Subject: Small robot arm for our rental cells

Hello,

We rent assembly and machine-loading cells by the month, mostly to workshops with no robot staff. We need a small six-axis robot arm for them, 500 a year. Hirers run arms past the end of their travel, and every few weeks each arm moves to a new job. Price matters, but so do breakdowns at a customer's site, so aim for the middle of the market.

The arm must carry 4 kg at 580 mm, from the second axis to the wrist centre. It should repeat to ±0.03 mm and weigh no more than 25 kg. The load may put 4.59 N m on axes 4 and 5, and 3.1 N m on axis 6. Travels and speeds, from the base up:
1: ±170°, 450°/s
2: 130° forward, 90° back, 318°/s
3: 165° up, 55° down from square to the upper arm, 288°/s
4: ±170°, 550°/s
5: ±120°, 450°/s
6: ±360°, 612°/s

It stands on a bench or hangs from a frame, on four M10 bolts in a 135 mm square. Tools fit ISO 9409-1-31.5-4-M5. The moving links must pass a 200 mm gap in machine guards. Coolant reaches the forearm and wrist, so those need IP67. No cable may run outside the arm, and eight 24 V signal wires must reach the forearm for the gripper.

We already have the control cabinet. It runs on single-phase 220 V and has a servo drive and a 24 V brake output for each axis. Its one cable ends in a size 10B heavy-duty connector, which should plug in at the base.

Arms sit unplugged for up to six months and must still know their position. Our fitters should be able to reset the zeros with simple gauges, and do all routine replacements with the arm on its stand. Running any axis into the end of its travel at full speed must not break the structure.

Regards,
Fleet manager

## Design

**What 4 kg at 580 mm asks of each axis**

I number the axes J1 to J6 from the base. The links are 280 mm from J2 to J3, then 300 mm along the forearm with a 20 mm offset. Stretched out, the wrist centre is 280 + √(300² + 20²) = 581 mm from J2.

The allowed 4.59 N m at J5 puts a 4 kg load 4.59 / (4 × 9.81) = 117 mm from that axis. The load then gives J2 39.2 N × 0.698 m = 27 N m. I estimate another 36 N m from the links, so J2 holds about 63 N m. The same sum at J3 gives about 27 N m.

J1 is upright on a bench or a ceiling frame, so it only accelerates. With an estimated 3.3 kg m² at full stretch, 56 N m gives 17 rad/s².

**Gears without backlash**

One arc minute of play at J2 is 0.19 mm at a flange 660 mm away, six times the repeatability asked for. That rules out ordinary planetary gearboxes. I use strain wave reducers with crossed roller bearings on all six axes.

- J2: size 25, 100:1, rated 67 N m and 157 peak, against 63 held.
- J3: size 20, 100:1, rated 28 N m, against 27.
- J1: hollow size 20, 50:1, 56 N m peak.
- J4 and J5: size 14, rated 5.4 N m, against 4.59. On both, the remaining 0.81 N m must carry the wrist's own weight.
- J6: size 14, rated 3.7 N m, against 3.1.

The motors are 200, 400, 200, 100, 100 and 50 W. At J2, 1.27 N m × 100 = 127 N m continuously, and about 3.5 times that at peak, so the reducer sets the limit and the drives must be capped at the reducers' peaks. Speed is harder on the motors: J5 needs 75 rpm × 80 = 6000 rpm.

**Six drives inside a 200 mm gap**

The obvious layout puts each motor on its joint's axis. The 400 W motor is 108 mm long. Outside a reducer whose flange ends 65 mm from the centre plane, it would reach 173 mm on one side alone.

Instead the J2 and J3 motors lie across their links, beside the joint, and drive through toothed belts. The widest links are then 178 mm over their covers.

A one-sided arm would be simpler, but one bearing would take all the tilt. I fork the links, with the reducer in one cheek and a ball bearing on a hollow stub in the other. At J2 the two bearings stand 60 mm apart, so J1's 56 N m peak becomes at most 56 / 0.06 = 930 N on each. The ball bearing has 0.5 mm of end play, so only the reducer locates the link sideways.

**Keeping the last motor out of the wrist**

The J6 reducer's seat is 50 mm in front of J5. A 70 mm motor behind it would run through J5's axis. So the J5 and J6 motors sit side by side across the forearm. J6's belt drives a cross shaft on the J5 axis, and mitre gears turn the drive forward. The price is that J5 also turns J6, which the controller must cancel.

**Hollow links at 500 a year**

The base, yoke, upper arm, elbow housing, forearm and wrist body are sand cast in A356. Milling from solid can't reach the rooms behind the reducer seats. A die would need steel cores that can't be withdrawn from them, and 500 sets a year is little to spread its cost over. Sand cores shape those rooms directly, with general walls of 4 to 5 mm. Reducer seats, bearing seats and the forks' inner faces are then machined. The forks clear their links by 1 mm a side.

The seven covers on the moving links are PC-ABS mouldings with 2.5 mm walls. Their screws bear on metal sleeves, so the plastic isn't crushed and the sponge gaskets always close from 2 to 1.3 mm. Motor plates are laser-cut steel. Pulleys, sleeves, shafts and flanges are turned.

**Twelve leads through turning joints**

Leads run up the centre of J1, across J2 and J3 through the hollow stubs, and along the centre of J4. Aluminium sleeves keep them off the fast hollow shafts: 18.5 mm bore at J1 for twelve leads, 11.6 mm at J4 for six. J4 twists its leads by 170° each way over about 115 mm, so they are loose fine-stranded cores in braid, not sheathed cable. A squeezed rubber gland seals them into the forearm. The eight signal wires end at an M12 socket there.

**Hard stops and lost zeros**

J1, J2 and J3 land on 10 mm steel pins pressed 14 mm into the castings. All but one, which meets a capped pin at J1, wear urethane caps. J1 at full speed carries ½ × 3.3 × 7.85² = 102 J. A pin that yields at an estimated 18 kN absorbs that in about 6 mm. The pin is meant to bend before the casting breaks, and is then changed. But its seat takes 18 000 / (10 × 14) = 129 MPa on average and several times that at the mouth, above A356's yield, so it needs a wide steel bush.

Paired notches take a 3 mm key at J1, J4, J5 and J6. Paired holes take a 4 mm pin at J2 and J3. A 2.4 Ah lithium cell behind its own hatch keeps the turn counts: at 0.4 mA it lasts 6000 hours, or 250 days.

**Bought parts**

Motors with brakes and absolute encoders, reducers, belts, bearings, seals, mitre gears, connectors and screws are bought. The cup-type reducers need housings turned to suit the links, so they are specials.

**Assembly and service**

Most seals and the locating pins go into the bare castings first. The J1 reducer is bolted under the yoke, and the yoke goes on the base. The upper arm and the elbow housing hang in their forks before their reducers and stubs enter from the sides. The forearm is bolted on with the J4 reducer. The wrist body goes into the forearm's fork, then takes its gears and tool head. The harness comes in three tested parts that plug together in the base and elbow. Covers go on last.

The motor plates are slotted for belt tension. The J2 to J6 belts are reached through covers. J1's is reached from under the foot, so the stand needs an opening there of 174 × 103 mm, centred 25.5 mm from J1's axis toward the connector. It lets out the 170 × 99 mm bottom plate and leaves 16 mm to the nearest bolt's centre.

The brakes hold J2 to J6 only through their belts. Before J2's or J3's belt comes off, the arm goes to its zeros, with the upper arm upright. The cabinet is then switched off, and the 4 mm gauge pin locks that axis from the cable side. Either axis holds about 27 N m there. At J3, where the pin sits closer in, that is 27 / 0.0435 = 620 N, or 31 MPa in its 5 mm deep hole. If the belt has broken, two people lift the arm to its zero first. For the J4 to J6 belts the forearm is set level and the wrist straight down, where it hangs at rest. An off-centre load comes off first.

**Check against the brief**

- Payload: not shown. Static torque is 63 of 67 N m at J2 and 27 of 28 at J3, thin margins that rest on estimated link masses. Work these out from the model; an overloaded axis needs a larger reducer.
- Reach: met, 581 mm.
- Repeatability: to be tested.
- Mass: not shown. I estimate 22 to 23 of the 25 kg allowed. Add up the model's pieces, then weigh the first arm.
- Wrist moments: met on J6, with 3.1 of 3.7 N m. Open on J4 and J5 until the wrist's own moment is worked out and fits in their 0.81 N m.
- Travels: met. The stops land at ±170.9° on J1, 131° and 92° on J2, and 166.5° and 56.5° on J3.
- Speeds: to be tested. The motors must hold their torque up to 6000 rpm.
- Mounting: met. With the arm over a corner, J2's peak works across the square's 191 mm diagonal and puts 157 / 0.191 = 820 N on one M10 bolt. The arm's sideways push at J2's height can add about 500 N, and hanging about 65 N. A J2 stop pin that bends at 18 kN, 71 mm from the axis, can put 1280 / 0.191 = 6.7 kN there, while an M10 bolt of class 8.8 yields at 58 mm² × 640 MPa = 37 kN.
- Tool flange, hidden cables and signal wires: met, with four M5 on 31.5 mm, all leads inside and eight wires to the M12 socket.
- Cabinet connector: met in size. Its insert must still be matched to the cabinet's. So must the motors and encoders to its drives.
- 200 mm gap: met, 178 mm.
- IP67 at forearm and wrist: to be tested on every arm. The rest of the arm isn't sealed to that level. Coolant can crack stressed PC-ABS, so the covers need a soak test or another plastic.
- Six months unplugged: met by calculation with a fresh cell, which lasts 250 days in all with the cabinet off or unplugged, nights between shifts included. A new one must go in, with the encoders powered, every six months and before each long storage.
- Zeros by gauge: met, though at J2 and J3 a cover must come off first.
- Routine replacements on the stand: missed for the stop pins, where the arm must come off. The pins need seats that let them out with the joints together and still bear 18 kN. Met for the cell and the J2 to J6 belts, with the axes locked or hanging as above. Met for J1's belt only on a stand with the opening. On a closed one the arm must come off.
- Full-speed stops: to be tested on J1 to J3, after a change at all three. At J1, 18 kN at 66 mm puts up to 1190 / 0.06 = 20 kN on each J2 bearing, against the ball bearing's static rating of about 6 kN. The J2 and J3 stop pins stand beside the same type of ball bearing, which takes most of their 18 kN directly. All three axes need softer, longer stops, or J2 and J3 stronger bearings. Missed on J4 and J5, which have no hard stops, so only the controller protects J4's leads. Both need stops worked out for their full-speed energy. J6 has none either, but can do without: none of the arm's own leads pass it and it has nothing to strike, though only the controller keeps it from winding up the gripper's lead.
- Breakdowns: no verdict yet. Work out the reducers', belts' and bearings' lives for the hirers' duty.
- Price: not costed. It must be before release.

Three more things need checking. The thick places in the castings may hold small voids, so the first ones should be sectioned or X-rayed. The harness plugs' sizes and ratings must be confirmed with their maker. The life of the twisting leads must be tested.

The J4 and J5 stops, the changes for the stops on J1 to J3 and the removable, bushed pins aren't in the model that follows yet. I won't release it until it has them, and until the stands have their opening.

design.py (build123d, millimetres) builds the pieces and their assembly, and ends with product, the parts list, where each made piece names the folder of its shop programs. Its other words: bodies: what moves as one, the first standing still; joins: how the copies of a body hold; joints: a tree, each at 0 in the pose drawn; couples: gears, screws, belts and cables; cables: drawn only; order: each copy with the way it comes from, and how far; show: about six seconds of the product at work; stands: false if it is held, hung or bolted down; mounted: what a wall, door or bench holds; yearly: how many are made in a year; spec: the ratings, loads, sizes and flows of such a product; drives: what moves each axis; tools: tool points with their payload. Part 1 of 4:

FILE: design.py
import math
from collections import namedtuple
from functools import cache

from build123d import *


# ---------------------------------------------------------------- skeleton
SHOULDER_HEIGHT, UPPER_ARM, ELBOW_OFFSET, FOREARM, WRIST = 330, 280, 20, 300, 80
ARM_LEAN, FOREARM_RISE = 30, 29

BASE = Location()
YOKE = Pos(0, 0, SHOULDER_HEIGHT)
ARM = YOKE * Rot(0, ARM_LEAN, 0)
ELBOW = ARM * Pos(0, 0, UPPER_ARM) * Rot(0, FOREARM_RISE - ARM_LEAN, 0)
FORE = ELBOW * Pos(0, 0, ELBOW_OFFSET)
HAND = FORE * Pos(-FOREARM, 0, 0)

# ---------------------------------------------------------------- shop sizes
DRAFT = math.tan(math.radians(1))
STOCK, END_STOCK = 2, 3  # left on cast faces that are machined, and on those that need draft as well
WALL = 4.5  # castings
COVER_WALL = 2.5  # mouldings
GASKET, GASKET_GAP = 1, 0.8  # nitrile under metal plates, free and squeezed
SPONGE, SPONGE_GAP, SPONGE_WIDTH = 2, 1.3, 3.5  # closed-cell sponge under the moulded covers: free, squeezed and across
LIMITER = {3: (4.6, 6.2, 0.5), 4: (5.6, 7.6, 0.7)}  # the sleeves that carry the cover screws' force: shank, flange and its thickness
SETBACK = 1  # by which a fork's cast faces lie behind its milled ones
FLOAT = 0.5  # end play of a support bearing's inner ring; the reducer's bearing alone locates the link
NOTCH, ZERO_PIN = 3, 4  # at an axis's zero a gauge key enters a notch in both links, or a gauge pin a hole in both
LEAD = 0.5  # lead-in chamfers
SLIP = 0.04  # comes off a spigot or shaft that is pushed in by hand
SLIDE, PRESS = 0.02, 0.02  # the play of a shaft that slides into a bearing, and the interference of a bearing that is pressed
PITCH = {3: 0.5, 4: 0.7, 5: 0.8, 6: 1, 12: 1}
CLEARANCE = {3: 3.4, 4: 4.5, 5: 5.5, 6: 6.6, 10: 11}
HEAD = {3: 5.5, 4: 7, 5: 8.5, 6: 10}
BUTTON = {3: (5.7, 1.65, 2), 4: (7.6, 2.2, 2.5)}  # head, its height, key
KEY = {3: 2.5, 4: 3, 5: 4, 6: 5}
WASHER = {3: (7, 0.5), 4: (9, 0.8), 5: (10, 1)}

# ---------------------------------------------------------------- drives, all
Frame = namedtuple("Frame", "side corner pilot pilot_height circle screws screw flange shaft shaft_length flat brake encoder encoder_d plate")
FRAME_60 = Frame(60, 10, 50, 3, 70, 4, 4, 6, 14, 25, 9, 28, 20, 46, 4)  # IEC-style 60 mm servo flange; flat: top of the key
FRAME_40 = Frame(40, 5, 30, 2.5, 46, 2, 3, 5, 8, 12.5, 3.5, 24, 16, 30, 3)  # 40 mm servo flange; flat: the shaft's flat
SERVO = {400: (FRAME_60, 60), 200: (FRAME_60, 42), 100: (FRAME_40, 42), 50: (FRAME_40, 30)}  # watts: frame, stator length
KEY_WIDTH, KEYWAY_TOP = 5, 9.3  # DIN 6885 for a 14 mm shaft
KEY_40 = (2.97, 5.2)  # width and top of the 3 x 3 key in the J6 reducer's shaft
ROTOR_GAP = 0.05

# The motors are the short types that are sold for robot arms. The cup reducers come in housings turned to suit the links
# J2 has the full-length gear set of size 25; J3, J5 and J6 have flat gear sets, which are rated lower. gear: pitch diameter; race: length of the output bearing
Cup = namedtuple("Cup", "flange_d flange circle screws screw body_d body gear race out_circle out_screws out_screw pilot pilot_height dowel frame dome",
                 defaults=(0,))
CUP_25 = Cup(88, 8, 80, 8, 4, 70, 44, 63.5, 13, 42, 8, 6, 28, 3, 4, FRAME_60)
CUP_20 = Cup(76, 8, 68, 8, 4, 60, 21, 50.8, 9.5, 32, 8, 4, 20, 3, 3, FRAME_60, dome=4.5)
CUP_14 = Cup(55, 4, 49, 6, 3, 42, 19, 35.6, 9, 21, 6, 3, 14, 2, 2, FRAME_40)
CUP_TOOL = CUP_14._replace(out_circle=29.5, pilot=22, pilot_height=11)
TOOL_THICK, TOOL_RECESS = CUP_TOOL.pilot_height, (20, 6)
Hat = namedtuple("Hat", "flange_d flange circle screws screw hub_d hub hub_circle hub_screws pilot pilot_height dowel shaft bore shaft_length")
HAT_20 = Hat(90, 18, 82, 8, 4, 70, 24, 62, 8, 50, 3, 4, 30, 21, 15)
HAT_14 = Hat(70, 15, 64, 8, 3, 55, 19, 44, 6, 38, 2, 3, 20, 14, 27)
FLAT_DEPTH = 0.5
# A reducer's pilot centres it. The dowel only clocks it: it is pressed into the link, and its diamond head bears round the axis but gives along the radius.
DOWEL_SHANK, DOWEL_HEAD, DOWEL_LAND = {2: 3, 3: 4, 4: 6}, {2: 3, 3: 4, 4: 5}, 0.25  # lengths, and the lands' width as a share of the diameter

# line: from the pulley's rim to the cords; root, depth, flank and tip: the groove's radius, depth, opening angle and edge radius, ISO 13050 type H
Belt = namedtuple("Belt", "pitch line root depth flank tip back width face")
HTD_5 = Belt(5, 0.57, 1.6, 2.2, 6, 0.48, 1.7, 9, 10)  # HTD 5M
HTD_3 = Belt(3, 0.38, 0.9, 1.28, 10, 0.3, 1.2, 6, 7)  # HTD 3M
Pulley = namedtuple("Pulley", "belt teeth bore screw")
PULLEY_24, PULLEY_36 = Pulley(HTD_5, 24, 14, 4), Pulley(HTD_5, 36, 21, 0)
PULLEY_28, PULLEY_34 = Pulley(HTD_3, 28, 8, 3), Pulley(HTD_3, 34, 20, 3)
PULLEY_FLANGE = 1
CENTRES = {1: 76.9, 2: 102.5, 3: 107.5, 4: 44.9, 5: 142.5, 6: 93}  # for belts of 305, 325, 335, 183, 369 and 270 mm
MOTOR_SWING = {2: 10, 3: 11.3, 4: 7.6}  # degrees by which a motor stands off its link's line
TEETH_FROM = {1: 7.5, 2: 13.5, 3: 13.5, 4: 5, 5: 4.5, 6: 4.5}  # from the motor's face to its pulley's teeth
MITRE_TEETH, MITRE_MODULE, MITRE_FACE, MITRE_BACK, MITRE_SCREW = 20, 1, 4.5, 21, 16

BEARING_J1, BEARING_STUB, BEARING_J5 = (35, 47, 7), (45, 58, 7), (25, 37, 7)  # 6807, 6809, 6805
BEARING_CROSS, BEARING_PINION = (8, 16, 5), (8, 24, 8)  # 688, 628
SEAL = {1: (95, 110, 9), 2: (70, 78, 5), 3: (60, 68, 4), 4: (55, 70, 4), 5: (42, 52, 4), 6: (40, 47, 4)}
CROSS_SEAL = (8, 14, 4)
SHIM, CIRCLIP = (17, 0.2), (19.5, 1.2)  # DIN 988 and DIN 472 for a 24 mm bore: inside and thickness
CIRCLIP_GROOVE = (25.2, 1.3)  # diameter and width
WEAR_SLEEVE = (94.92, 95.5, 9.5)  # pressed on the yoke's neck, for the J1 seal to run on
J5_O_RING, J5_O_RING_SEAT = (42, 1), (43.5, 1.8)
# An end stop is a tough steel pin under a urethane cap. It bears about 18 kN, and beyond that bends in its seat, which takes up J1's 100 J in 6 mm
BUFFER_D, BUFFER_HEIGHT = 12, 9
PIN_HEAD, PIN_HEIGHT, PIN_COLLAR, PIN_D, PIN_SHANK, PIN_BOSS = 9, 8, 1, 10, 14, 20


# ---------------------------------------------------------------- places
def on(way, x=0.0, y=0.0, z=0.0, turn=0.0):
    """A place on a face that looks along way, such as "+Y"."""
    normal = Vector(*(float(way[0] + "1") * (way[1] == axis) for axis in "XYZ"))
    return Location(Plane((x, y, z), (0, 1, 0) if way[1] == "X" else (1, 0, 0), normal)) * Rot(0, 0, turn)


def up(place, height):
    return place * Pos(0, 0, height)


def over(place):
    """The same place, looking the other way."""
    return place * Rot(180, 0, 0)


def ring(place, circle, count, start=0.0):
    return [place * Rot(0, 0, start + 360 * k / count) * Pos(circle / 2, 0, 0) for k in range(count)]


def grid(place, across, along):
    """Four places on a rectangle, or two in a row if one side is 0."""
    return [place * Pos(x, y) for x in sorted({-across / 2, across / 2}) for y in sorted({-along / 2, along / 2})]


def lifted(places, height):
    return [up(place, height) for place in places]


def radial(place, radius, height, turn=0.0):
    return place * Rot(0, 0, turn) * Pos(radius, 0, height) * Rot(0, 90, 0)


def polar(radius, degrees):
    """x and z of a point that leans by so many degrees from upright toward +x."""
    return radius * math.sin(math.radians(degrees)), radius * math.cos(math.radians(degrees))


def side(y):
    return Plane.XZ.offset(-y)


def level(z):
    return Plane.XY.offset(z)


def station(x):
    return Plane.YZ.offset(x)


# ---------------------------------------------------------------- sketches
# An outline is a list of rounds (u, v, radius), anticlockwise, joined by tangents. A hollow round has a negative radius.
def tangents(rounds, inset=0.0):
    circles = [(Vector(u, v), r - inset) for u, v, r in rounds]
    runs = []
    for (a, ra), (b, rb) in zip(circles, circles[1:] + circles[:1]):
        way = math.atan2((b - a).Y, (b - a).X) + math.asin((ra - rb) / (b - a).length)
        out = Vector(math.sin(way), -math.cos(way))
        runs.append((a + out * ra, b + out * rb))
    return runs


def outline(rounds, inset=0.0):
    if len(rounds) == 1:
        u, v, r = rounds[0]
        return Face(Wire.make_circle(r - inset, Plane((u, v, 0))))
    runs, edges = tangents(rounds, inset), []
    for (a, b), (c, _) in zip(runs, runs[1:] + runs[:1]):
        edges += [Edge.make_line(a, b), Edge.make_tangent_arc(b, b - a, c)]
    return Face(Wire(edges))


def oblong(u0, v0, u1, v1, r, top=None):
    top = top or r
    return [(u1 - top, v1 - top, top), (u0 + top, v1 - top, top), (u0 + r, v0 + r, r), (u1 - r, v0 + r, r)]


def centred(width, height, r, u=0.0, v=0.0):
    return oblong(u - width / 2, v - height / 2, u + width / 2, v + height / 2, r)


def ridged(width, height, r, v=0.0):
    """The same with top and bottom falling away a little from the middle, for draft."""
    flat = width / 2 - r
    corner, middle = height / 2 - r - 1.5 * DRAFT * flat, r + 3 * flat
    top = [(flat, corner, r), (0, height / 2 - middle, middle), (-flat, corner, r)]
    return [(way * u, v + way * w, radius) for way in (1, -1) for u, w, radius in top]


def paired(rounds):
    """An outline from its half above the u axis."""
    return rounds + [(u, -v, r) for u, v, r in reversed(rounds if rounds[-1][1] else rounds[:-1])]


def between(a, b, share):
    return [tuple(p + (q - p) * share for p, q in zip(m, n)) for m, n in zip(a, b)]


def chamfered(profile):
    """The corners (r, z) of a turned section; a third number chamfers that corner."""
    corners = []
    for before, corner, after in zip(profile[-1:] + profile[:-1], profile, profile[1:] + profile[:1]):
        here = Vector(*corner[:2])
        ends = [here + (Vector(*other[:2]) - here).normalized() * corner[2] for other in (before, after)] if corner[2:] else [here]
        corners += [(p.X, p.Y) for p in ends]
    return corners


def half_section(profile):
    return Face(Wire.make_polygon([(r, 0, z) for r, z in chamfered(profile)]))


def rim_screws(rounds, edge, near):
    """Screw places edge inside an outline, nearest the points given, each as the slot that opens from it to the outside."""
    inner, outer = outline(rounds, edge).outer_wire(), outline(rounds, -2).outer_wire()
    spots = [inner.closest_points(Vertex(u, v, 0))[0] for u, v in near]
    return [(spot, outer.closest_points(Vertex(spot))[0]) for spot in spots]


def slot(screw, r):
    return [(p.X, p.Y, r) for p in screw]


# ---------------------------------------------------------------- bodies
def skinned(sections, ruled=False):
    return Solid.make_loft([s.outer_wire() for s in sections], ruled)


def drafted(plane, rounds, start, end, inset=0.0, slope=DRAFT):
    """A prism that has its outline at end and widens toward start."""
    return skinned([plane(start) * outline(rounds, inset - abs(end - start) * slope), plane(end) * outline(rounds, inset)], True)


def edged(plane, rounds, start, end, radius, inset=0.0, slope=DRAFT):
    """The same with the edge at end rounded."""
    way = math.copysign(radius, end - start)
    turns = [math.radians(a) for a in range(0, 91, 15)]
    lip = [plane(end - way + way * math.sin(a)) * outline(rounds, inset + radius * (1 - math.cos(a) + slope * math.sin(a))) for a in turns]
    return drafted(plane, rounds, start, end - way, inset, slope) + skinned(lip)


def swelling(middle, rim, y, end, inset=0.0):
    """Half a body that swells from its outline at y to the one on the middle plane."""
    shares = [end / y * k / 5 for k in range(6)]
    return skinned([side(y * t) * outline(between(middle, rim, 0.6 * t ** 2 + 0.15 * t ** 4 + 0.25 * t), inset) for t in shares])


def twin(shape):
    return [shape, shape.mirror(Plane.XZ)]


def both(half):
    return half + half.mirror(Plane.XZ)


def turned(profile, place=Location()):
    return place * Solid.revolve(half_section(profile), 360, Axis.Z)


def rod(place, d, start, end):
    return up(place, min(start, end)) * Solid.make_cylinder(d / 2, abs(end - start))


def block(x0, y0, z0, x1, y1, z1):
    return Solid.make_box(x1 - x0, y1 - y0, z1 - z0, Plane((x0, y0, z0)))


# ---------------------------------------------------------------- machined features
# Each stands at places on the finished face, with z pointing out of the metal.
class Flat(namedtuple("Flat", "name places width height")):
    def solid(self):
        return block(-self.width / 2, -self.height / 2, 0, self.width / 2, self.height / 2, 3 * STOCK)


class Pocket(namedtuple("Pocket", "name places width height corner above")):
    def solid(self):
        return Solid.extrude(outline(centred(self.width, self.height, self.corner)), (0, 0, self.above))


class Seat(namedtuple("Seat", "name places d depth fit above cored sharp", defaults=(False, STOCK + 1, 0, False))):
    """A round, flat-bottomed seat. One that fits is bored and, unless sharp, has a lead-in. cored: the hole that is there before."""

    def solid(self):
        r = self.d / 2
        mouth = [(r, -LEAD), (r + LEAD, 0), (r + LEAD, 0.1), (0, 0.1)] if self.fit and not self.sharp else [(r, self.above), (0, self.above)]
        return turned([(0, -self.depth), (r, -self.depth), *mouth])


class Spigot(namedtuple("Spigot", "name places d depth outside")):
    def solid(self):
        r, far = self.d / 2, self.outside / 2
        return turned([(r - 2 * LEAD, 0), (r, -2 * LEAD), (r, -self.depth), (far, -self.depth), (far, 1), (r - 2 * LEAD, 1)])


def drill_point(d):
    return d / 2 / math.tan(math.radians(59))


class Drilled(namedtuple("Drilled", "name places d depth flat above", defaults=(False, 0))):
    def solid(self):
        r = self.d / 2
        return turned([(0, self.above), (r, self.above), (r, -self.depth), (0, -self.depth - drill_point(self.d) * (not self.flat))])


class Reamed(namedtuple("Reamed", "name places d depth")):
    def solid(self):
        r, pilot = self.d / 2, self.d / 2 - 0.1
        return turned([(0, 0), (r, 0), (r, -self.depth), (pilot, -self.depth), (pilot, -self.depth - 1),
                       (0, -self.depth - 1 - drill_point(2 * pilot))])


class Tapped(namedtuple("Tapped", "name places d depth")):
    def solid(self):
        r, core, drilled = self.d / 2, (self.d - PITCH[self.d]) / 2, self.depth + 2 * PITCH[self.d]
        return turned([(0, 0), (r, 0), (r, -self.depth), (core, -self.depth), (core, -drilled), (0, -drilled - drill_point(2 * core))])


class Cheeks(namedtuple("Cheeks", "name places width length above")):
    """Both inner faces of a fork, which lie width apart along x."""

    def solid(self):
        return block(-self.width / 2, -self.length / 2, 0, self.width / 2, self.length / 2, self.above)


class Notch(namedtuple("Notch", "name places length depth above", defaults=(STOCK,))):
    """A slot with round ends that runs along x."""

    def solid(self):
        return Solid.extrude(level(-self.depth) * outline([(0, 0, NOTCH / 2), (self.length, 0, NOTCH / 2)]), (0, 0, self.depth + self.above))


class Groove(namedtuple("Groove", "name places d width bore")):
    def solid(self):
        return rod(Location(), self.d, 0, self.width)


def machine(features):
    """Takes the features off the part being built."""
    for feature in features:
        tool = feature.solid()
        add([place * tool for place in feature.places], mode=Mode.SUBTRACT)


def flange_holes(unit, seat):
    return ring(seat, unit.circle, unit.screws)


def output_holes(cup, face):
    if cup is CUP_TOOL:
        return [face * Rot(0, 0, way + spread) * Pos(cup.out_circle / 2, 0) for way in (0, 180, 270) for spread in (-16, 16)]
    return ring(face, cup.out_circle, cup.out_screws)


def hub_holes(hat, face):
    return ring(face, hat.hub_circle, hat.hub_screws)


def dowel_hole(unit, face):
    circle, count = (unit.out_circle, unit.out_screws) if isinstance(unit, Cup) else (unit.circle, unit.screws)
    return ring(face, circle, 1, 0 if unit is CUP_TOOL else 180 / count)


def dowel_seat(unit, face):
    return Reamed("reducer dowel", dowel_hole(unit, face), unit.dowel, DOWEL_SHANK[unit.dowel])


def output_face(cup, face, web):
    """What a link's web gets where a cup reducer's output bolts to it."""
    return [Seat("output pilot", [face], cup.pilot, web + STOCK, fit=True),
            Drilled("output screws", output_holes(cup, face), CLEARANCE[cup.out_screw], web + STOCK),
            dowel_seat(cup, face)]


def cheek_seat(seat, flange_d, bore, holes, screw, web):
    """What a cheek gets for a reducer's or a stub's flange."""
    return [Seat("flange seat", [seat], flange_d + 0.6, 0, above=5, cored=bore - 2 * STOCK),
            Seat("flange pilot", [seat], bore, web + 0.5, fit=True, cored=bore - 2 * STOCK),
            Tapped("flange screws", holes, screw, web + 2 * PITCH[screw])]


def stop_seats(places):
    collars = lifted(places, -PIN_COLLAR)
    return [Drilled("stop pin faces", collars, BUFFER_D + 1, 0, True, PIN_COLLAR + STOCK), Reamed("stop pins", collars, PIN_D, PIN_SHANK + 1)]


def stop_boss(place):
    return rod(place, PIN_BOSS, 0, -PIN_COLLAR - PIN_SHANK - 0.5)


def earth_seat(lug, wall):
    return [Pocket("earth lug seat", [lug * Pos(7, 0)], 28, 14, 5.5, 3), Tapped("earth lug screw", [lug], 5, wall + 2 * PITCH[5])]


def fork_gap(rounds, half, radius, inset, milled):
    """The room between two cheeks as cast, with stock on them inside the outline milled."""
    return both(edged(side, rounds, 0, half + SETBACK, radius, inset) - drafted(side, milled, half + 2 * SETBACK, half - STOCK, slope=0.1))


# ---------------------------------------------------------------- base
BASE_HEIGHT, FOOT_HEIGHT, BASE_BACK, FOOT_BOLTS, BASE_STOCK = 167, 25, 113, 135, 5
FOOT = paired([(74, 74, 6), (-74, 74, 6), (-74, 57, 6), (-80, 34, -10)])
COLUMN = paired([(BASE_BACK + 8, 45, 6), (60, 55, -4), (48, 52, 8), (0, 0, 66), (-51, 29, 8)])  # at the top; it widens downward by the draft
FOOT_OPENING = oblong(-50, -47, 108, 47, 12)
BOTTOM_PLATE, BOTTOM_RECESS, BOTTOM_THICK = (170, 99, 9), 5, 2
BOTTOM = on("-Z", 25.5, 0, BOTTOM_RECESS)
BOTTOM_SCREWS = [on("-Z", x, y, BOTTOM_RECESS) for x in (-36, 34) for y in (-44, 44)] + [on("-Z", -54.5, 0, BOTTOM_RECESS)]
LIFTING_LUGS = [on("+Y" if y > 0 else "-Y", x, y, FOOT_HEIGHT) for x in (-33, 33) for y in (-80, 80)]
BACK_LOW, BACK_DEPTH, BACK_WIDTH, BACK_CORNER, BACK_BEVEL = 14, 12, 103, 3, 1
BACK_HEIGHT = BASE_HEIGHT - BACK_LOW
BACK = on("+X", BASE_BACK, 0, (BASE_HEIGHT + BACK_LOW) / 2)
BACK_WINDOW = (80, 140, 8)
BACK_SCREWS = [Pos(u, v) for u in (-46, 46) for v in (-69, 0, 69)]
J1_FACE, J1_WEB, J1_SEAT, J1_LOWER_WEB = 160, 10, 57, 8
J1_HUB = on("+Z", z=J1_FACE - HAT_20.flange - HAT_20.hub)
J1_BEARING = on("-Z", z=J1_SEAT)
J1_MOTOR = on("-Z", CENTRES[1], 0, J1_SEAT, turn=90)
J1_STOP_RADIUS = 66
J1_STOP, BASE_ZERO = on("+Z", J1_STOP_RADIUS, 0, BASE_HEIGHT), on("+Z", -58.5, 0, BASE_HEIGHT, turn=180)
GUARD_POSTS, GUARD_POST = [on("-Z", x, y, J1_SEAT - 2) for x, y in ((-43, 0), (36, -33), (36, 33))], 25
EARTH_SCREW = on("-Y", 68, -50.5, 156)
EARTH_LUG = on("-Z", 13, -39, J1_SEAT, turn=180)
# DIN 46234 5-2.5 where the earth wire ends, and 5-6 where it runs on and two wires share the barrel; axis: the barrel's, over the seat
RingLug = namedtuple("RingLug", "piece thick barrel axis")
END_LUG, TWIN_LUG = RingLug("Earth lug", 0.8, 4.2, 2.3), RingLug("Twin earth lug", 1, 5.6, 3)
EARS_60, EARS_40 = (76, 22), (51, 20)  # slots in the motor plates
MOTOR_WINDOW = (63, 63, 12)


@cache
def base_outside():
    with BuildPart() as p:
        add(edged(level, FOOT, -STOCK, FOOT_HEIGHT, 1.5))
        add(edged(level, COLUMN, -STOCK, BASE_HEIGHT, 2))
        for lug in LIFTING_LUGS:
            x, y, _ = lug.position
            add(drafted(level, centred(13, 25, 2, x, y - math.copysign(13, y)), FOOT_HEIGHT - 3, FOOT_HEIGHT + 6))
        add(drafted(level, oblong(BASE_BACK + BASE_STOCK, -70, 150, 70, 4), BASE_HEIGHT + 1, -STOCK - 1), mode=Mode.SUBTRACT)
    return p.part


@cache
def base_room():
    hub, web_top = J1_HUB.position.Z, J1_SEAT + J1_LOWER_WEB
    with BuildPart() as p:
        add(edged(level, COLUMN, 16, BASE_HEIGHT - WALL, 2.5, WALL))
        add(block(BASE_BACK - 5, -70, 0, 150, 70, BASE_HEIGHT), mode=Mode.SUBTRACT)
        add(drafted(level, FOOT_OPENING, -STOCK, J1_SEAT - STOCK, slope=0))
        add([rod(screw, 10, 7, -12) for screw in BOTTOM_SCREWS], mode=Mode.SUBTRACT)
        add([rod(BACK * screw, 11, 0, -10) for screw in BACK_SCREWS], mode=Mode.SUBTRACT)
        add(block(-70, -70, web_top - WALL, BASE_BACK, 70, web_top), mode=Mode.SUBTRACT)
        add([block(49, -70, J1_SEAT - STOCK, BASE_BACK, 70, web_top), rod(J1_BEARING, 56, STOCK, -10), rod(EARTH_LUG, 13, STOCK, -J1_LOWER_WEB + 1),
             *(rod(post, 10, STOCK, -J1_LOWER_WEB - 1) for post in GUARD_POSTS)], mode=Mode.SUBTRACT)
        add(turned([(0, hub - J1_WEB - STOCK), (41, hub - J1_WEB - STOCK), (41, 129.5), (46, 133), (52, 137.5), (52, 154), (62, 160),
                    (62, BASE_HEIGHT), (0, BASE_HEIGHT)]), mode=Mode.SUBTRACT)
        add([stop_boss(J1_STOP), rod(BASE_ZERO, 12, 0, -14)], mode=Mode.SUBTRACT)
        add(turned([(0, 30), (21.5, 30), (21.5, 100), (24.5, 100), (24.5, hub + STOCK), (33, hub + STOCK), (33, hub + 8), (36.5, hub + 8),
                    (36.5, 137), (45.5, 137), (47.5, 140),
                    (47.5, BASE_HEIGHT - 4), (53, BASE_HEIGHT - 4), (53, BASE_HEIGHT), (0, BASE_HEIGHT)]))
        add(drafted(level, centred(*MOTOR_WINDOW[:2], MOTOR_WINDOW[2], CENTRES[1]), J1_SEAT - 14, J1_SEAT + 16, -0.5, slope=0))
        add(Solid.extrude(up(BACK, -13) * outline(centred(*BACK_WINDOW)), (20, 0, 0)) - block(90, -50, J1_SEAT - STOCK, 104, 50,
                                                                                              J1_SEAT + J1_LOWER_WEB))
    return p.part


BASE_CUTS = [
    Flat("mounting face", [on("-Z", 17)], 204, 170),
    Pocket("bottom plate recess", [BOTTOM], BOTTOM_PLATE[0] + 1, BOTTOM_PLATE[1] + 1, BOTTOM_PLATE[2] + 0.5, BOTTOM_RECESS + 1),
    Pocket("motor plate seat", [J1_MOTOR], 92, 51, 8, 3),
    Pocket("motor flange relief", [J1_MOTOR], 72, 61.5, 8, 3),
    Seat("bearing face", [J1_BEARING], 52, 0, cored=43),
    Seat("bearing seat", [J1_BEARING], BEARING_J1[1], 10.5, fit=True, cored=43),  # right through: the outer ring floats
    Drilled("driver holes", hub_holes(HAT_20, J1_BEARING), 9, J1_HUB.position.Z - J1_WEB - J1_SEAT, True, STOCK),
    Drilled("earth lug face", [EARTH_LUG], 14, 0, True, STOCK),
    Drilled("guard post faces", GUARD_POSTS, 11, 0, True, STOCK),
    Tapped("bottom plate screws", BOTTOM_SCREWS, 4, 7.5),
    Drilled("foot bolts", grid(on("-Z"), FOOT_BOLTS, FOOT_BOLTS), CLEARANCE[10], FOOT_HEIGHT + 1),  # M10 bolts
    Reamed("foot dowels", grid(on("-Z"), 0, 144), 6, 10),
    Seat("seal seat", [on("+Z", z=BASE_HEIGHT)], SEAL[1][1], 6, fit=True, cored=95),
    Seat("neck relief", [on("+Z", z=BASE_HEIGHT - 6)], SEAL[1][0] + 3, 3, above=0, cored=95),
    Seat("screw head relief", [on("+Z", z=J1_FACE - HAT_20.flange)], 92, HAT_20.screw + 1, above=0, cored=73),
    Seat("reducer pilot", [up(J1_HUB, 8)], HAT_20.hub_d, 8, fit=True, cored=49),
    Drilled("reducer screws", hub_holes(HAT_20, J1_HUB), CLEARANCE[4], J1_WEB + 0.5),
    Drilled("foot bolt faces", grid(on("+Z", z=FOOT_HEIGHT), FOOT_BOLTS, FOOT_BOLTS), 20, STOCK, True),
    *stop_seats([J1_STOP]),
    Notch("zero notch", [BASE_ZERO], 3, 9),
    Flat("back face", [on("+X", BASE_BACK, 0, BASE_HEIGHT / 2)], 116, BASE_HEIGHT + 10),
    Tapped("back cover screws", [BACK * screw for screw in BACK_SCREWS], 4, 11.4),
    Drilled("earth screw face", [EARTH_SCREW], 9, 0, True, 1.5),
    Tapped("earth screw", [EARTH_SCREW], 4, 5.5),
    Tapped("lifting lugs", lifted(LIFTING_LUGS, 0.4), 6, 10),
]
BASE_WEB_TAPS = [Tapped("motor plate and earth lug screws", [*grid(J1_MOTOR, *EARS_60), EARTH_LUG], 5, J1_LOWER_WEB + 1.6),
                 Tapped("guard posts", GUARD_POSTS, 4, J1_LOWER_WEB + 3.4)]


def make_base():
    with BuildPart() as p:
        add(base_outside())
        add(base_room(), mode=Mode.SUBTRACT)
        machine(BASE_CUTS + BASE_WEB_TAPS)
    return p.part


# ---------------------------------------------------------------- shoulder yoke, about J2
RIM, CROWN, SEAT = 71, 89, 57  # y of the cover's joint, of its face, and of the drive's seat
RIM_WALL, SCREW_EDGE, SMALL_SCREW_EDGE, SCREW_BOSS = 4, 5.5, 4.6, 4.8
BARREL, BARREL_SIDE, YOKE_FORK = 55, 45, 46
CHEEK = [(0, 0, BARREL), (-67, -74, -20), (-53, -109, 14), (-45, -128, 22), (58, -124, 26), (42, -98, 42)]
CHEEK_TABLE = [(0, 0, 42), (-67, -76, -31), (-41, -113, 8), (-41, -128, 8), (39, -128, 8), (7, -95, 40)]
YOKE_MIDDLE = [(0, 0, 57), (-66, -73, -17), (-72, -114, 16), (-62, -126, 26), (64, -124, 28), (47, -98, 45)]
J2_MOTOR_AT = polar(CENTRES[2], 180 - MOTOR_SWING[2])
YOKE_GAP = [(110, 70, 10), (-120, 70, 10), (-120, -128, 10), (-58, -122, -22), (-42, -78, 14), (J2_MOTOR_AT[0], -108, -49.5), (74, -78, 14),
            (110, -88, 10)]
SHOULDER_SCREWS = rim_screws(CHEEK, SCREW_EDGE, [(0, 50), (-49, 3), (-42, -71), (-61, -126), (18, -144), (78, -126), (70, -65), (48, 8)])
NECK_D, NECK_TOP, NECK_LOW, YOKE_FLOOR = 106, -147, -159, -158
J1_FLANGE = on("-Z", z=J1_FACE - SHOULDER_HEIGHT)
J2_DRIVE, J2_STUB = on("+Y", y=SEAT), on("-Y", y=-54.5)
J2_MOTOR = on("+Y", J2_MOTOR_AT[0], SEAT, J2_MOTOR_AT[1], turn=180)
J1_DOG = on("-Z", -J1_STOP_RADIUS, 0, BASE_HEIGHT + BUFFER_HEIGHT + 1 - SHOULDER_HEIGHT)  # a bare stop pin, which meets the base's buffer
YOKE_ZERO, J2_ZERO = on("-Z", -55.5, 0, NECK_LOW + 0.5, turn=180), polar(46, 35)
J2_STOPS = [(67, -11, -130.5), (71, 28, 91.5)]  # radius and angle on the upper arm, and the swing at which it lands
STUB_FLANGE_D, STUB_FLANGE, STUB_SPIGOT, STUB_CIRCLE, STUB_SCREWS = 76, 5, 60, 68, 6
SLEEVE_HEAD, SLEEVE_BORE = {1: 34, 4: 25}, {1: 18.5, 4: 11.6}
BUSH_D, BUSH, BUSH_GAP = {1: 25, 4: 20}, {1: 3, 4: 4}, {1: 2.5, 4: 3.5}  # the cable bushes' seats, and their thickness free and squeezed
SADDLE_SPAN, SADDLE_HIGH, SADDLE_WIDTH, SADDLE_SHEET, SADDLE_SCREWS, SADDLE_LENGTH = 28, 11, 12, 1.5, 44, 52
YOKE_SADDLE, YOKE_LUG = on("-Y", -6, -SEAT, -55), on("-Y", 38, -SEAT, -38, turn=-110)


def stub_holes(seat):
    return ring(seat, STUB_CIRCLE, STUB_SCREWS)


def cover_places(screws, way, y):
    return [on(way, spot.X, y, spot.Y) for spot, _ in screws]


def recess(rounds, screws):
    """The room between a cheek's web and its cover, with a boss for each cover screw."""
    room = edged(side, rounds, RIM + STOCK, SEAT + 1.5, 2, RIM_WALL + 0.2)
    return room.cut(*(drafted(side, slot(screw, SCREW_BOSS), SEAT, RIM + STOCK + 1) for screw in screws))


def cover_joint(screws, x, z, width, height, rim=RIM, screw=4, depth=8.5):
    return [feature for way, y in (("+Y", rim), ("-Y", -rim)) for feature in
            (Flat("cover joint", [on(way, x, y, z)], width, height), Tapped("cover screws", cover_places(screws, way, y), screw, depth))]


def saddle_seat(place, thread=5.5):
    return [Pocket("saddle seat", [place], SADDLE_LENGTH + 3, SADDLE_WIDTH + 4, 5.5, 3), Tapped("saddle screws", grid(place, SADDLE_SCREWS, 0), 3,
                                                                                                thread)]


@cache
def yoke_outside():
    with BuildPart() as p:
        add(both(swelling(YOKE_MIDDLE, CHEEK, RIM, RIM + STOCK)))
        add(turned([(0, NECK_TOP), (NECK_D / 2, NECK_TOP), (NECK_D / 2, NECK_LOW), (SEAL[1][0] / 2 + STOCK, NECK_LOW),
                    (SEAL[1][0] / 2 + STOCK, J1_FLANGE.position.Z - END_STOCK), (0, J1_FLANGE.position.Z - END_STOCK)]))
        add(both(drafted(side, oblong(-58, YOKE_ZERO.position.Z, -48, NECK_TOP + 3, 2), 0, 7)))  # block for the zero notch
        dog = J1_DOG.position
        add(both(drafted(side, oblong(dog.X - PIN_BOSS / 2, dog.Z, -50, NECK_TOP + 8, 3), 0, PIN_BOSS / 2)))
    return p.part


@cache
def yoke_gap():
    with BuildPart() as p:
        add(fork_gap(YOKE_GAP, YOKE_FORK, 4, YOKE_FORK * DRAFT, oblong(-140, 1 - BARREL, 140, 90, 4)))
        for radius, angle, swing in J2_STOPS:
            path = [(*polar(radius, angle + swing), BUFFER_D / 2 + 0.5), (*polar(radius + 4, angle + swing - math.copysign(30, swing)),
                                                                          BUFFER_D / 2 + 5)]
            add(drafted(side, path, 2 * STOCK - YOKE_FORK, -YOKE_FORK - BUFFER_HEIGHT + 1, slope=0))
    return p.part


@cache
def yoke_room():
    x, z = J2_MOTOR_AT
    with BuildPart() as p:
        add(both(swelling(YOKE_MIDDLE, CHEEK, RIM, 48, WALL + 0.5)))
        add([drafted(side, YOKE_GAP, -50, 50, -WALL, slope=0), stop_boss(J1_DOG)], mode=Mode.SUBTRACT)
        add(turned([(0, NECK_TOP + 6), (36, NECK_TOP + 6), (36, YOKE_FLOOR + 3), (33, YOKE_FLOOR), (0, YOKE_FLOOR)]))
        add(twin(recess(CHEEK, SHOULDER_SCREWS)))
        add(drafted(side, centred(*MOTOR_WINDOW[:2], MOTOR_WINDOW[2], x, z), 40, SEAT + 3, -0.5, slope=0))
        add(drafted(side, [(x + 19, z + 19, 12), (x - 19, z + 19, 12), (-30, -112, 12), (-30, -130, 12), (x + 19, -130, 12)], -SEAT - 3, -40,
                    slope=0))
        add([rod(J2_DRIVE, CUP_25.body_d - 2 * STOCK, 3, -15), rod(J2_STUB, STUB_SPIGOT - 2 * STOCK, 6, -13)])
    return p.part


YOKE_CUTS = [
    Cheeks("inner cheeks", [on("+Z", 8, 0, -BARREL - 1, turn=90)], 2 * YOKE_FORK, 144, 2 * BARREL + 3),
    *cover_joint(SHOULDER_SCREWS, 8, -47, 160, 212),
    *cheek_seat(J2_DRIVE, CUP_25.flange_d, CUP_25.body_d, flange_holes(CUP_25, J2_DRIVE), CUP_25.screw, SEAT - YOKE_FORK),
    Pocket("motor plate seat", [J2_MOTOR], 93, 66, 8, 3),
    Tapped("motor plate screws", grid(J2_MOTOR, *EARS_60), 5, 10.6),
    *cheek_seat(J2_STUB, STUB_FLANGE_D, STUB_SPIGOT, stub_holes(J2_STUB), 4, -J2_STUB.position.Y - YOKE_FORK),
    *saddle_seat(YOKE_SADDLE),
    *earth_seat(YOKE_LUG, SEAT - YOKE_FORK),
    Reamed("zero pin", [on("-Y", J2_ZERO[0], -SEAT - 1.5, J2_ZERO[1])], ZERO_PIN, SEAT - YOKE_FORK + 2.5),
    *stop_seats([J1_DOG]),
    Notch("zero notch", [YOKE_ZERO], 2, 3),
    Flat("reducer face", [J1_FLANGE], 104, 104),
    Spigot("seal track", [J1_FLANGE], SEAL[1][0], NECK_LOW - J1_FLANGE.position.Z - 0.2, SEAL[1][0] + 8),
    Seat("reducer pilot", [J1_FLANGE], HAT_20.pilot, HAT_20.pilot_height + 0.5, fit=True),
    Seat("sleeve seat", [up(J1_FLANGE, -HAT_20.pilot_height - 0.5)], SLEEVE_HEAD[1], 6, fit=True),
    Seat("cable hole", [up(J1_FLANGE, -9)], BUSH_D[1] - 2, 4, above=0),
    Tapped("reducer screws", flange_holes(HAT_20, J1_FLANGE), HAT_20.screw, 8.5),
    dowel_seat(HAT_20, J1_FLANGE),
]


def make_shoulder_yoke():
    with BuildPart() as p:
        add(yoke_outside())
        add(yoke_gap(), mode=Mode.SUBTRACT)
        add(yoke_room(), mode=Mode.SUBTRACT)
        machine(YOKE_CUTS)
    return p.part


# ---------------------------------------------------------------- upper arm, about J2
WAIST_SIDE, ELBOW_FORK = 44, 48.5
WAIST = [(8, 4, 44), (41, 204, 22), (-2, 204, 22), (-324, 150, -300), (-61, 67, -30), (-26, 22, 12)]
POD = [(21, 176, 44), (0, UPPER_ARM, 50), (-114, 198, -90)]
POD_TABLE = [(19, 179, 34), (-1, UPPER_ARM, 39), (-114, 198, -98)]
POD_FLARE = [(40, 16), (44, 9), (45.5, 6.3), (47.5, 3.9), (50, 2), (53, 0.7), (56, 0.2)]  # y, and how much further down the pod reaches there
POD_HOLLOW = [(19, 174, 37)]  # cores the pods out round the J3 motor's windows
CROTCH = 210.4
ARM_GAP = [(90, 345, 10), (-70, 345, 10), (-70, 150, 10), (-44, 150, 10), (1.5, CROTCH - 16.4, -16.4), (40.5, CROTCH - 16.4, -16.4), (78, 180, 10),
           (90, 180, 10)]
ELBOW_SCREWS = rim_screws(POD, SCREW_EDGE, [(-2, 325), (-43, 289), (-24, 229), (-15, 161), (26, 138), (59, 181), (51, 241), (40, 299)])
J2_WEB = 9
J2_OUTPUT = up(J2_DRIVE, -CUP_25.body)
J2_SIDES = [on("+Y", y=BARREL_SIDE), on("-Y", y=-BARREL_SIDE)]
ARM_STOPS = [on("-Y", polar(r, a)[0], -WAIST_SIDE + 0.5, polar(r, a)[1]) for r, a, _ in J2_STOPS]
J3_DRIVE, J3_STUB = on("+Y", 0, SEAT, UPPER_ARM), on("-Y", 0, -SEAT, UPPER_ARM)
J3_MOTOR_AT = (polar(CENTRES[3], 180 - MOTOR_SWING[3])[0], UPPER_ARM + polar(CENTRES[3], 180 - MOTOR_SWING[3])[1])
J3_MOTOR = on("+Y", J3_MOTOR_AT[0], SEAT, J3_MOTOR_AT[1], turn=90)
TONGUE, TONGUE_SLOTS = 61, [Pos(-along, across) for along in (41, 53) for across in (-19, 19)]
ARM_SADDLE, ARM_LUG = on("-Y", 14, -SEAT, 222), on("-Y", 37, -SEAT, 239, turn=80)
ARM_ZERO, J3_ZERO = on("-Y", J2_ZERO[0], -BARREL_SIDE, J2_ZERO[1]), polar(43.5, -155)
J3_STOP_AT, J3_LANDINGS = (55.5, -76), (-56.5, 166.5)  # radius and angle on the elbow housing, and the swings at which it lands
J3_TRACK, J3_TRACK_FLOOR = BUFFER_D / 2 + 1.5, -56.5  # the buffer runs in a rebate round the cheek, whose ends face it squarely
J3_CATCHES = [[(-35.5, 236, 5), (-16, 217, 5), (-22, 236, 5)], [(52.5, 270.5, 5), (45, 269, 4), (49, 243, 5)]]  # behind the rebate's ends


@cache
def arm_outside():
    (x, z, r), *head = POD
    with BuildPart() as p:
        add(both(edged(side, WAIST, 0, WAIST_SIDE, 4)))
        add(both(drafted(side, [(0, 0, BARREL)], 0, BARREL_SIDE + STOCK)))
        flare = skinned([side(y) * outline([(x, z - drop, r), *head], (y - RIM) * DRAFT) for y, drop in [*POD_FLARE[:-1], (POD_FLARE[-1][0], 0)]])
        add(twin(flare + drafted(side, POD, POD_FLARE[-1][0], RIM + STOCK, STOCK * DRAFT)))
        add([drafted(side, catch, -WAIST_SIDE, J3_TRACK_FLOOR - 2) for catch in J3_CATCHES])
    return p.part


@cache
def arm_gap():
    (radius, angle), (low, high) = J3_STOP_AT, J3_LANDINGS
    ends = [angle + swing + way * math.degrees((J3_TRACK - BUFFER_D / 2) / radius) for swing, way in ((low, 1), (high, -1))]
    with BuildPart() as p:
        add(fork_gap(ARM_GAP, ELBOW_FORK, 4, 0.2, oblong(-90, UPPER_ARM - 54, 110, 360, 4)))
        with BuildSketch(side(J3_TRACK_FLOOR).shift_origin((0, J3_TRACK_FLOOR, UPPER_ARM))):
            SlotArc(Edge.make_three_point_arc(*(polar(radius, turn) for turn in (ends[0], 0, ends[1]))), 2 * J3_TRACK)
        extrude(amount=-12)
    return p.part


@cache
def arm_room():
    inside, web = WAIST_SIDE - WALL, J2_OUTPUT.position.Y
    with BuildPart() as p:
        add(both(edged(side, WAIST, 0, inside, 3, WALL)))
        add(both(edged(side, [(0, 0, BARREL)], 0, inside + 0.5, 3, WALL)))
        add(both(edged(side, POD_HOLLOW, 0, ELBOW_FORK + SETBACK, 3, slope=0)))
        add(drafted(side, ARM_GAP, -50, 50, -WALL, slope=0), mode=Mode.SUBTRACT)
        add(rod(on("+Y"), 2 * BARREL - 3, web - J2_WEB - 1.5, web + 1.5), mode=Mode.SUBTRACT)
        add([rod(J2_SIDES[0], SEAL[2][1] + 10, 0, -SEAL[2][2] - 3), rod(J2_SIDES[1], 68, 0, -11), rod(ARM_ZERO, 10, 0, -9), *map(stop_boss, ARM_STOPS)],
            mode=Mode.SUBTRACT)
        add([rod(J2_SIDES[0], SEAL[2][1] - 2 * STOCK, STOCK, -10), rod(J2_SIDES[1], BEARING_STUB[1] - 2 * STOCK, STOCK, -13)])
        add(drafted(side, centred(*MOTOR_WINDOW, *J3_MOTOR_AT), -SEAT - 3, SEAT + 3, slope=0))
        add(twin(recess(POD, ELBOW_SCREWS) + rod(J3_DRIVE, STUB_SPIGOT - 2 * STOCK, 3, -13)))
    return p.part


def stub_bearing_seat(face):
    return Seat("bearing seat", [face], BEARING_STUB[1] - PRESS, BEARING_STUB[2] + 0.5, fit=True, cored=BEARING_STUB[1] - 2 * STOCK)


def seal_seat(face, axis):
    return Seat("seal seat", [face], SEAL[axis][1], SEAL[axis][2], fit=True, cored=SEAL[axis][0])


ARM_CUTS = [
    Cheeks("inner cheeks", [on("-X", 59, 0, UPPER_ARM)], 2 * ELBOW_FORK, 110, 111),
    *cover_joint(ELBOW_SCREWS, 8, 231, 124, 206),
    *[Flat("barrel side", [face], 116, 116) for face in J2_SIDES],
    seal_seat(J2_SIDES[0], 2),
    Seat("output face", [J2_OUTPUT], CUP_25.body_d + 3, 0),
    *output_face(CUP_25, J2_OUTPUT, J2_WEB),
    stub_bearing_seat(J2_SIDES[1]),
    Seat("output screw face", [over(up(J2_OUTPUT, -J2_WEB))], 53, 0),
    *stop_seats(ARM_STOPS),
    Reamed("zero pin, J2", [ARM_ZERO], ZERO_PIN, 5),
    Reamed("zero pin, J3", [on("-Y", J3_ZERO[0], -SEAT - 1.5, UPPER_ARM + J3_ZERO[1])], ZERO_PIN, SEAT - ELBOW_FORK + 2.5),
    *cheek_seat(J3_DRIVE, CUP_20.flange_d, CUP_20.body_d, flange_holes(CUP_20, J3_DRIVE), CUP_20.screw, SEAT - ELBOW_FORK),
    Pocket("motor plate seat", [J3_MOTOR * Pos(-(TONGUE - 29) / 2, 0)], TONGUE + 33, 62, 11, RIM - SEAT),
    Tapped("motor plate screws", [J3_MOTOR * place for place in TONGUE_SLOTS], 4, 10),
    *cheek_seat(J3_STUB, STUB_FLANGE_D, STUB_SPIGOT, stub_holes(J3_STUB), 4, SEAT - ELBOW_FORK),
    *saddle_seat(ARM_SADDLE, SEAT - ELBOW_FORK + 2 * PITCH[3]),  # tapped through, like the cheek's other holes
    *earth_seat(ARM_LUG, SEAT - ELBOW_FORK),
]


def make_upper_arm():
    with BuildPart() as p:
        add(arm_outside())
        add(arm_gap(), mode=Mode.SUBTRACT)
        add(arm_room(), mode=Mode.SUBTRACT)
        machine(ARM_CUTS)
    return p.part


# ---------------------------------------------------------------- elbow housing, about J3
NOSE, NOSE_R, ELBOW_BACK, ELBOW_SIDE, ELBOW_DISC, ELBOW_WALL = -76, 43, 38, 47.5, 49, 4
BELLY_SIDE = 41
BELLY = [(40, 10, 14), (-50, 0, 17.5), (-20, -9, 46.5), (40, -39, 14)]
ELBOW_CAP = oblong(-41, -53, 41, 54, 12, 29)
ELBOW_CAP_TABLE = oblong(-33, -40, 33, 40, 9, 22)
CAP_SCREWS = rim_screws(ELBOW_CAP, SMALL_SCREW_EDGE, [(-37, 26), (37, 26), (-37, -36), (37, -36)])
J3_WEB, J4_WEB = 7, 8
J3_OUTPUT = on("+Y", y=SEAT - CUP_20.body)
J3_SIDES = [on("+Y", y=ELBOW_SIDE), on("-Y", y=-ELBOW_SIDE)]
J3_STOP = on("-Y", polar(*J3_STOP_AT)[0], 1 - ELBOW_SIDE, polar(*J3_STOP_AT)[1])
J4_FRONT, J4_HUB = on("-X", NOSE, 0, ELBOW_OFFSET), on("-X", -66, 0, ELBOW_OFFSET)
J4_MOTOR_AT = (-polar(CENTRES[4], MOTOR_SWING[4])[0], ELBOW_OFFSET - polar(CENTRES[4], MOTOR_SWING[4])[1])
J4_MOTOR = on("-X", -35, *J4_MOTOR_AT, turn=-90)
J4_POSTS = [on("-X", J4_MOTOR.position.X - FRAME_40.plate, y, z) for y, z in ((-29, -2), (19.5, -10))]
POST_D, POST_THREAD = 11, 10
NOSE_PLUG, NOSE_ZERO = on("+Z", -36, 0, 62.2), on("+Z", NOSE, 0, ELBOW_OFFSET + NOSE_R)
SHELF_SCREWS = [on("+X", 24, y, 44.5) for y in (-18, 18)]


def nose(start, end, inset=0.0):
    """Round at the J4 reducer and square at the cap, where its top falls away to clear the upper arm."""
    def section(x):
        share = (x - NOSE + END_STOCK) / (ELBOW_BACK - NOSE + END_STOCK)
        rounds = between(ridged(2 * NOSE_R, 2 * NOSE_R, NOSE_R - 0.3, ELBOW_OFFSET), ridged(84, 85, 30, 20.5), share)
        return station(x) * outline([(u, v - 7 * share ** 4 * (k < 3), r) for k, (u, v, r) in enumerate(rounds)], inset)
    return skinned([section(start + (end - start) * k / 6) for k in range(7)])


@cache
def elbow_outside():
    with BuildPart() as p:
        add(nose(NOSE - END_STOCK, ELBOW_BACK + 8))
        add(both(edged(side, BELLY, 0, BELLY_SIDE, 12)))
        add(both(drafted(side, [(0, 0, ELBOW_DISC)], 0, ELBOW_SIDE + STOCK)))
        add(drafted(side, [(J3_STOP.position.X, J3_STOP.position.Z, PIN_BOSS / 2), (-30, 8, 14)], -30, -ELBOW_SIDE - STOCK + 0.3))
        add(both(drafted(side, oblong(ELBOW_BACK + END_STOCK, -80, 80, 80, 4), 60, 0)), mode=Mode.SUBTRACT)
    return p.part


@cache
def elbow_room():
    wall = J4_HUB.position.X + J4_WEB
    with BuildPart() as p:
        add(nose(wall + 1.5, ELBOW_BACK + 6, ELBOW_WALL + 1))
        add(both(edged(side, BELLY, 0, BELLY_SIDE - ELBOW_WALL, 8, ELBOW_WALL, slope=0)))
        add([block(-80, -50, -70, wall + 1.5, 50, 70), block(ELBOW_BACK + STOCK + 2, -50, -70, 80, 50, 70)], mode=Mode.SUBTRACT)
        add(rod(J3_OUTPUT, 70, -J3_WEB - 1.5, 6), mode=Mode.SUBTRACT)
        add([rod(post, POST_D, -1.5, 26) for post in J4_POSTS], mode=Mode.SUBTRACT)
        add([drafted(station, slot(screw, 4), ELBOW_BACK - 12, ELBOW_BACK + 8, slope=0) for screw in CAP_SCREWS], mode=Mode.SUBTRACT)
        add([rod(NOSE_PLUG, 10, 0, -9), stop_boss(J3_STOP)], mode=Mode.SUBTRACT)
        for screw in SHELF_SCREWS:
            x, y, z = screw.position
            add([drafted(station, [(y, z, 4.6), (y, z + 13, 4.6)], x - 10, x - 1, slope=0), rod(screw, 9, STOCK, -2)], mode=Mode.SUBTRACT)
        add(rod(J3_SIDES[1], BEARING_STUB[1] - 2 * STOCK, STOCK, -18))
        add([rod(J4_FRONT, HAT_14.hub_d - 2 * STOCK, END_STOCK, -8), rod(J4_FRONT, 33, 0, -22)])
    return p.part

ELBOW_CUTS = [
    *[Flat("side", [face * Pos(-12, 0)], 112, 104) for face in J3_SIDES],
    seal_seat(J3_SIDES[0], 3)._replace(cored=0),
    Seat("output face", [J3_OUTPUT], CUP_20.body_d + 2, 0, above=ELBOW_SIDE - SEAL[3][2] - J3_OUTPUT.position.Y),
    *output_face(CUP_20, J3_OUTPUT, J3_WEB),
    stub_bearing_seat(J3_SIDES[1]),
    Seat("output screw face", [over(up(J3_OUTPUT, -J3_WEB))], 42, 0),
    *stop_seats([J3_STOP]),
    Reamed("zero pin", [on("-Y", J3_ZERO[0], -ELBOW_SIDE, J3_ZERO[1])], ZERO_PIN, 5),
    Flat("nose", [J4_FRONT], 92, 92),
    Seat("reducer pilot", [J4_FRONT], HAT_14.hub_d, J4_HUB.position.X - NOSE, fit=True, cored=33),
    Seat("pulley hole", [J4_HUB], 36.5, J4_WEB + 2, above=0, cored=33),
    Drilled("reducer screws", hub_holes(HAT_14, J4_HUB), CLEARANCE[3], J4_WEB + STOCK),
    Drilled("wells for the tap", lifted(J4_POSTS, POST_THREAD), 6, 0, True, J4_POSTS[0].position.X - POST_THREAD - NOSE),
    Tapped("motor plate screws", lifted(J4_POSTS, POST_THREAD), 4, POST_THREAD + 1.4),
    Flat("cap joint", [on("+X", ELBOW_BACK)], 104, 122),
    Seat("reducer screw face", [over(up(J4_HUB, -J4_WEB))], 51, 0, cored=33),
    Drilled("motor plate seats", [over(post) * Pos(shift, 0) for post, shift in zip(J4_POSTS, (2, -2.5))], 20, 0, True, 3),
    Tapped("cap screws", [on("+X", ELBOW_BACK, spot.X, spot.Y) for spot, _ in CAP_SCREWS], 3, 7),
    Drilled("shelf faces", SHELF_SCREWS, 10, 0, True, STOCK),
    Tapped("shelf screws", SHELF_SCREWS, 4, 11.4),
    Notch("zero notch", [NOSE_ZERO], 3, 2),
    Drilled("accessory thread face", [NOSE_PLUG], 9, 0, True, 2),
    Tapped("accessory thread", [NOSE_PLUG], 4, 10.5),
]


def make_elbow_housing():
    with BuildPart() as p:
        add(elbow_outside())
        add(elbow_room(), mode=Mode.SUBTRACT)
        machine(ELBOW_CUTS)
    return p.part


# ---------------------------------------------------------------- forearm, on the J4 axis
FORE_RIM, FORE_CROWN, WRIST_FORK, FORE_WALL, FORE_BACK = 43, 60, 35, 4, NOSE - 1
FORE_SIDE = paired([(-124, 18, 20), (-150, 1, 39.5), (-FOREARM, 0, 37.5)])
FORE_TABLE = paired([(-147, 20, 10), (-175, 1, 30), (-FOREARM, 0, 28)])
FORE_MIDDLE = paired([(-122, 18.5, 21), (-150, 1, 41), (-FOREARM, 0, 39)])
FORE_NECK = [(FORE_BACK + END_STOCK, 43, 43, 42.7), (-92, 42.5, 43, 36), (-112, 41, 43, 24), (-135, 38, 42.5, 20), (-165, 32, 39, 18)]  # x, half width, half height, corner
WRIST_GAP = paired([(-225, 62, 5), (-350, 62, 5)]) + [(-247, 0, -6)]
FORE_SCREWS = rim_screws(FORE_SIDE, SMALL_SCREW_EDGE, [(-335, 0), *((x, z) for x in (-282, -202, -122) for z in (-35, 35))])
FORE_WINDOW = oblong(-229, -21.5, -135, 21.5, 6)
J4_BACK = on("+X", FORE_BACK)
J4_FLANGE = on("+X", J4_HUB.position.X - HAT_14.hub - HAT_14.flange)
FORE_BULKHEAD, GLAND_END = -110, -114.5
GLAND = up(J4_FLANGE, -HAT_14.pilot_height - 5.5)
FORE_LUG = on("-Y", -127, -FORE_RIM, -4, turn=120)
J5_DRIVE, J5_CAP = on("+Y", -FOREARM, FORE_RIM), on("-Y", -FOREARM, -FORE_RIM)
J5_MOTOR, J6_MOTOR = on("+Y", CENTRES[5] - FOREARM, FORE_RIM, turn=-90), on("-Y", CENTRES[6] - FOREARM, -FORE_RIM, turn=90)
USER_SOCKET = on("+Z", -170, -22, 39.5)
NECK_ZERO, FORK_ZERO = on("+Z", FORE_BACK, 0, NOSE_R, turn=180), on("+Z", -FOREARM, WRIST_FORK, 38, turn=90)


@cache
def forearm_outside():
    with BuildPart() as p:
        add(both(swelling(FORE_MIDDLE, FORE_SIDE, FORE_RIM, FORE_RIM + STOCK)))
        add(skinned([station(x) * outline(ridged(2 * y, 2 * z, r)) for x, y, z, r in FORE_NECK]))
    return p.part


@cache
def forearm_gap():
    return fork_gap(WRIST_GAP, WRIST_FORK, 2, WRIST_FORK * DRAFT, oblong(-370, -80, 34 - FOREARM, 80, 4))


@cache
def forearm_room():
    with BuildPart() as p:
        add(both(edged(side, FORE_SIDE, 0, 36.5, 3, FORE_WALL - 0.5)))
        add(drafted(side, WRIST_GAP, -40, 40, -FORE_WALL, slope=0), mode=Mode.SUBTRACT)
        add([block(FORE_BULKHEAD, -50, -50, -90, 50, 50), rod(on("+X"), BUSH_D[4] + 9, GLAND_END, -100)], mode=Mode.SUBTRACT)
        add([boss for screw in FORE_SCREWS[3:] for boss in twin(drafted(side, slot(screw, 4), 31, 40, slope=0))], mode=Mode.SUBTRACT)
        add(rod(USER_SOCKET, 18, 0, -6), mode=Mode.SUBTRACT)
        add(drafted(side, FORE_WINDOW, -FORE_RIM - STOCK, FORE_RIM + STOCK, slope=0))
        add([rod(J4_BACK, HAT_14.flange_d - 2 * STOCK, END_STOCK, J4_FLANGE.position.X - FORE_BACK + STOCK),
             rod(J4_BACK, 14, 0, GLAND_END - FORE_BACK - 2)])
    return p.part


FOREARM_CUTS = [
    Cheeks("inner cheeks", [on("+Z", -FOREARM - 3, 0, -41, turn=90)], 2 * WRIST_FORK, 76, 82),
    *cover_joint(FORE_SCREWS, -220, 0, 244, 88, FORE_RIM, 3, 5),
    *[Seat("O-ring seat", [seat], *J5_O_RING_SEAT, fit=True, cored=CUP_14.body_d - 2 * STOCK) for seat in (J5_DRIVE, J5_CAP)],
    *[Seat("flange pilot", [up(seat, -J5_O_RING_SEAT[1])], CUP_14.body_d, FORE_RIM - WRIST_FORK - J5_O_RING_SEAT[1] + 0.5, fit=True,
           cored=CUP_14.body_d - 2 * STOCK, sharp=True) for seat in (J5_DRIVE, J5_CAP)],
    *[Tapped("flange screws, blind", flange_holes(CUP_14, seat), 3, 4.8) for seat in (J5_DRIVE, J5_CAP)],
    *[Tapped("motor plate screws", grid(motor, *EARS_40), 3, 7.5) for motor in (J5_MOTOR, J6_MOTOR)],
    Flat("neck face", [J4_BACK], 92, 92),
    Seat("reducer seat", [J4_BACK], HAT_14.flange_d, FORE_BACK - J4_FLANGE.position.X, fit=True, cored=14),
    Seat("pilot relief", [J4_FLANGE], HAT_14.pilot + 1, HAT_14.pilot_height + 0.5, above=0, cored=14),
    Seat("sleeve seat", [up(J4_FLANGE, -HAT_14.pilot_height - 0.5)], SLEEVE_HEAD[4], 5, fit=True, cored=14),
    Seat("bush seat", [GLAND], BUSH_D[4], BUSH_GAP[4], fit=True, cored=14, sharp=True),
    Seat("cable hole", [up(GLAND, -BUSH_GAP[4])], BUSH_D[4] - 3, 4, above=0, cored=14),
    Tapped("earth lug screw", [FORE_LUG], 5, 8.1),
    Notch("zero notches", [NECK_ZERO, FORK_ZERO], 2, 2),
    Tapped("reducer screws", flange_holes(HAT_14, J4_FLANGE), HAT_14.screw, 6),
    dowel_seat(HAT_14, J4_FLANGE),
    Drilled("socket face", [USER_SOCKET], 17, 0, True, 3.5),
    Tapped("socket", [USER_SOCKET], 12, 8),
]


def make_forearm():
    with BuildPart() as p:
        add(forearm_outside())
        add(forearm_gap(), mode=Mode.SUBTRACT)
        add(forearm_room(), mode=Mode.SUBTRACT)
        machine(FOREARM_CUTS)
    return p.part


# ---------------------------------------------------------------- wrist body, about J5
WRIST_FRONT, WRIST_R, WRIST_HUB, WRIST_SIDE, J5_WEB = 63, 37.5, 33, 34, 6
WRIST_SECTIONS = [(-50, 33.8, 36, 33.3), (-38, 34, 35.5, 27), (-22, 34, 34, 16), (-6, 34, 32, 7)]  # x, half width, half height, corner
RING_FOOT_D, RING_FOOT, RING_SPIGOT, RING_CIRCLE, RING_SCREWS = 71, 3, 57, 63, 8
RING_D, RING_FRONT = 64, WRIST - 6.5  # the tool spigot stands 6.5 clear of ring and seal
CARTRIDGE_FLANGE_D, CARTRIDGE_FLANGE, CARTRIDGE_SPIGOT, CARTRIDGE_CIRCLE = 41, 2.5, 27, 34
J5_OUTPUT = on("+Y", y=FORE_RIM - CUP_14.body)
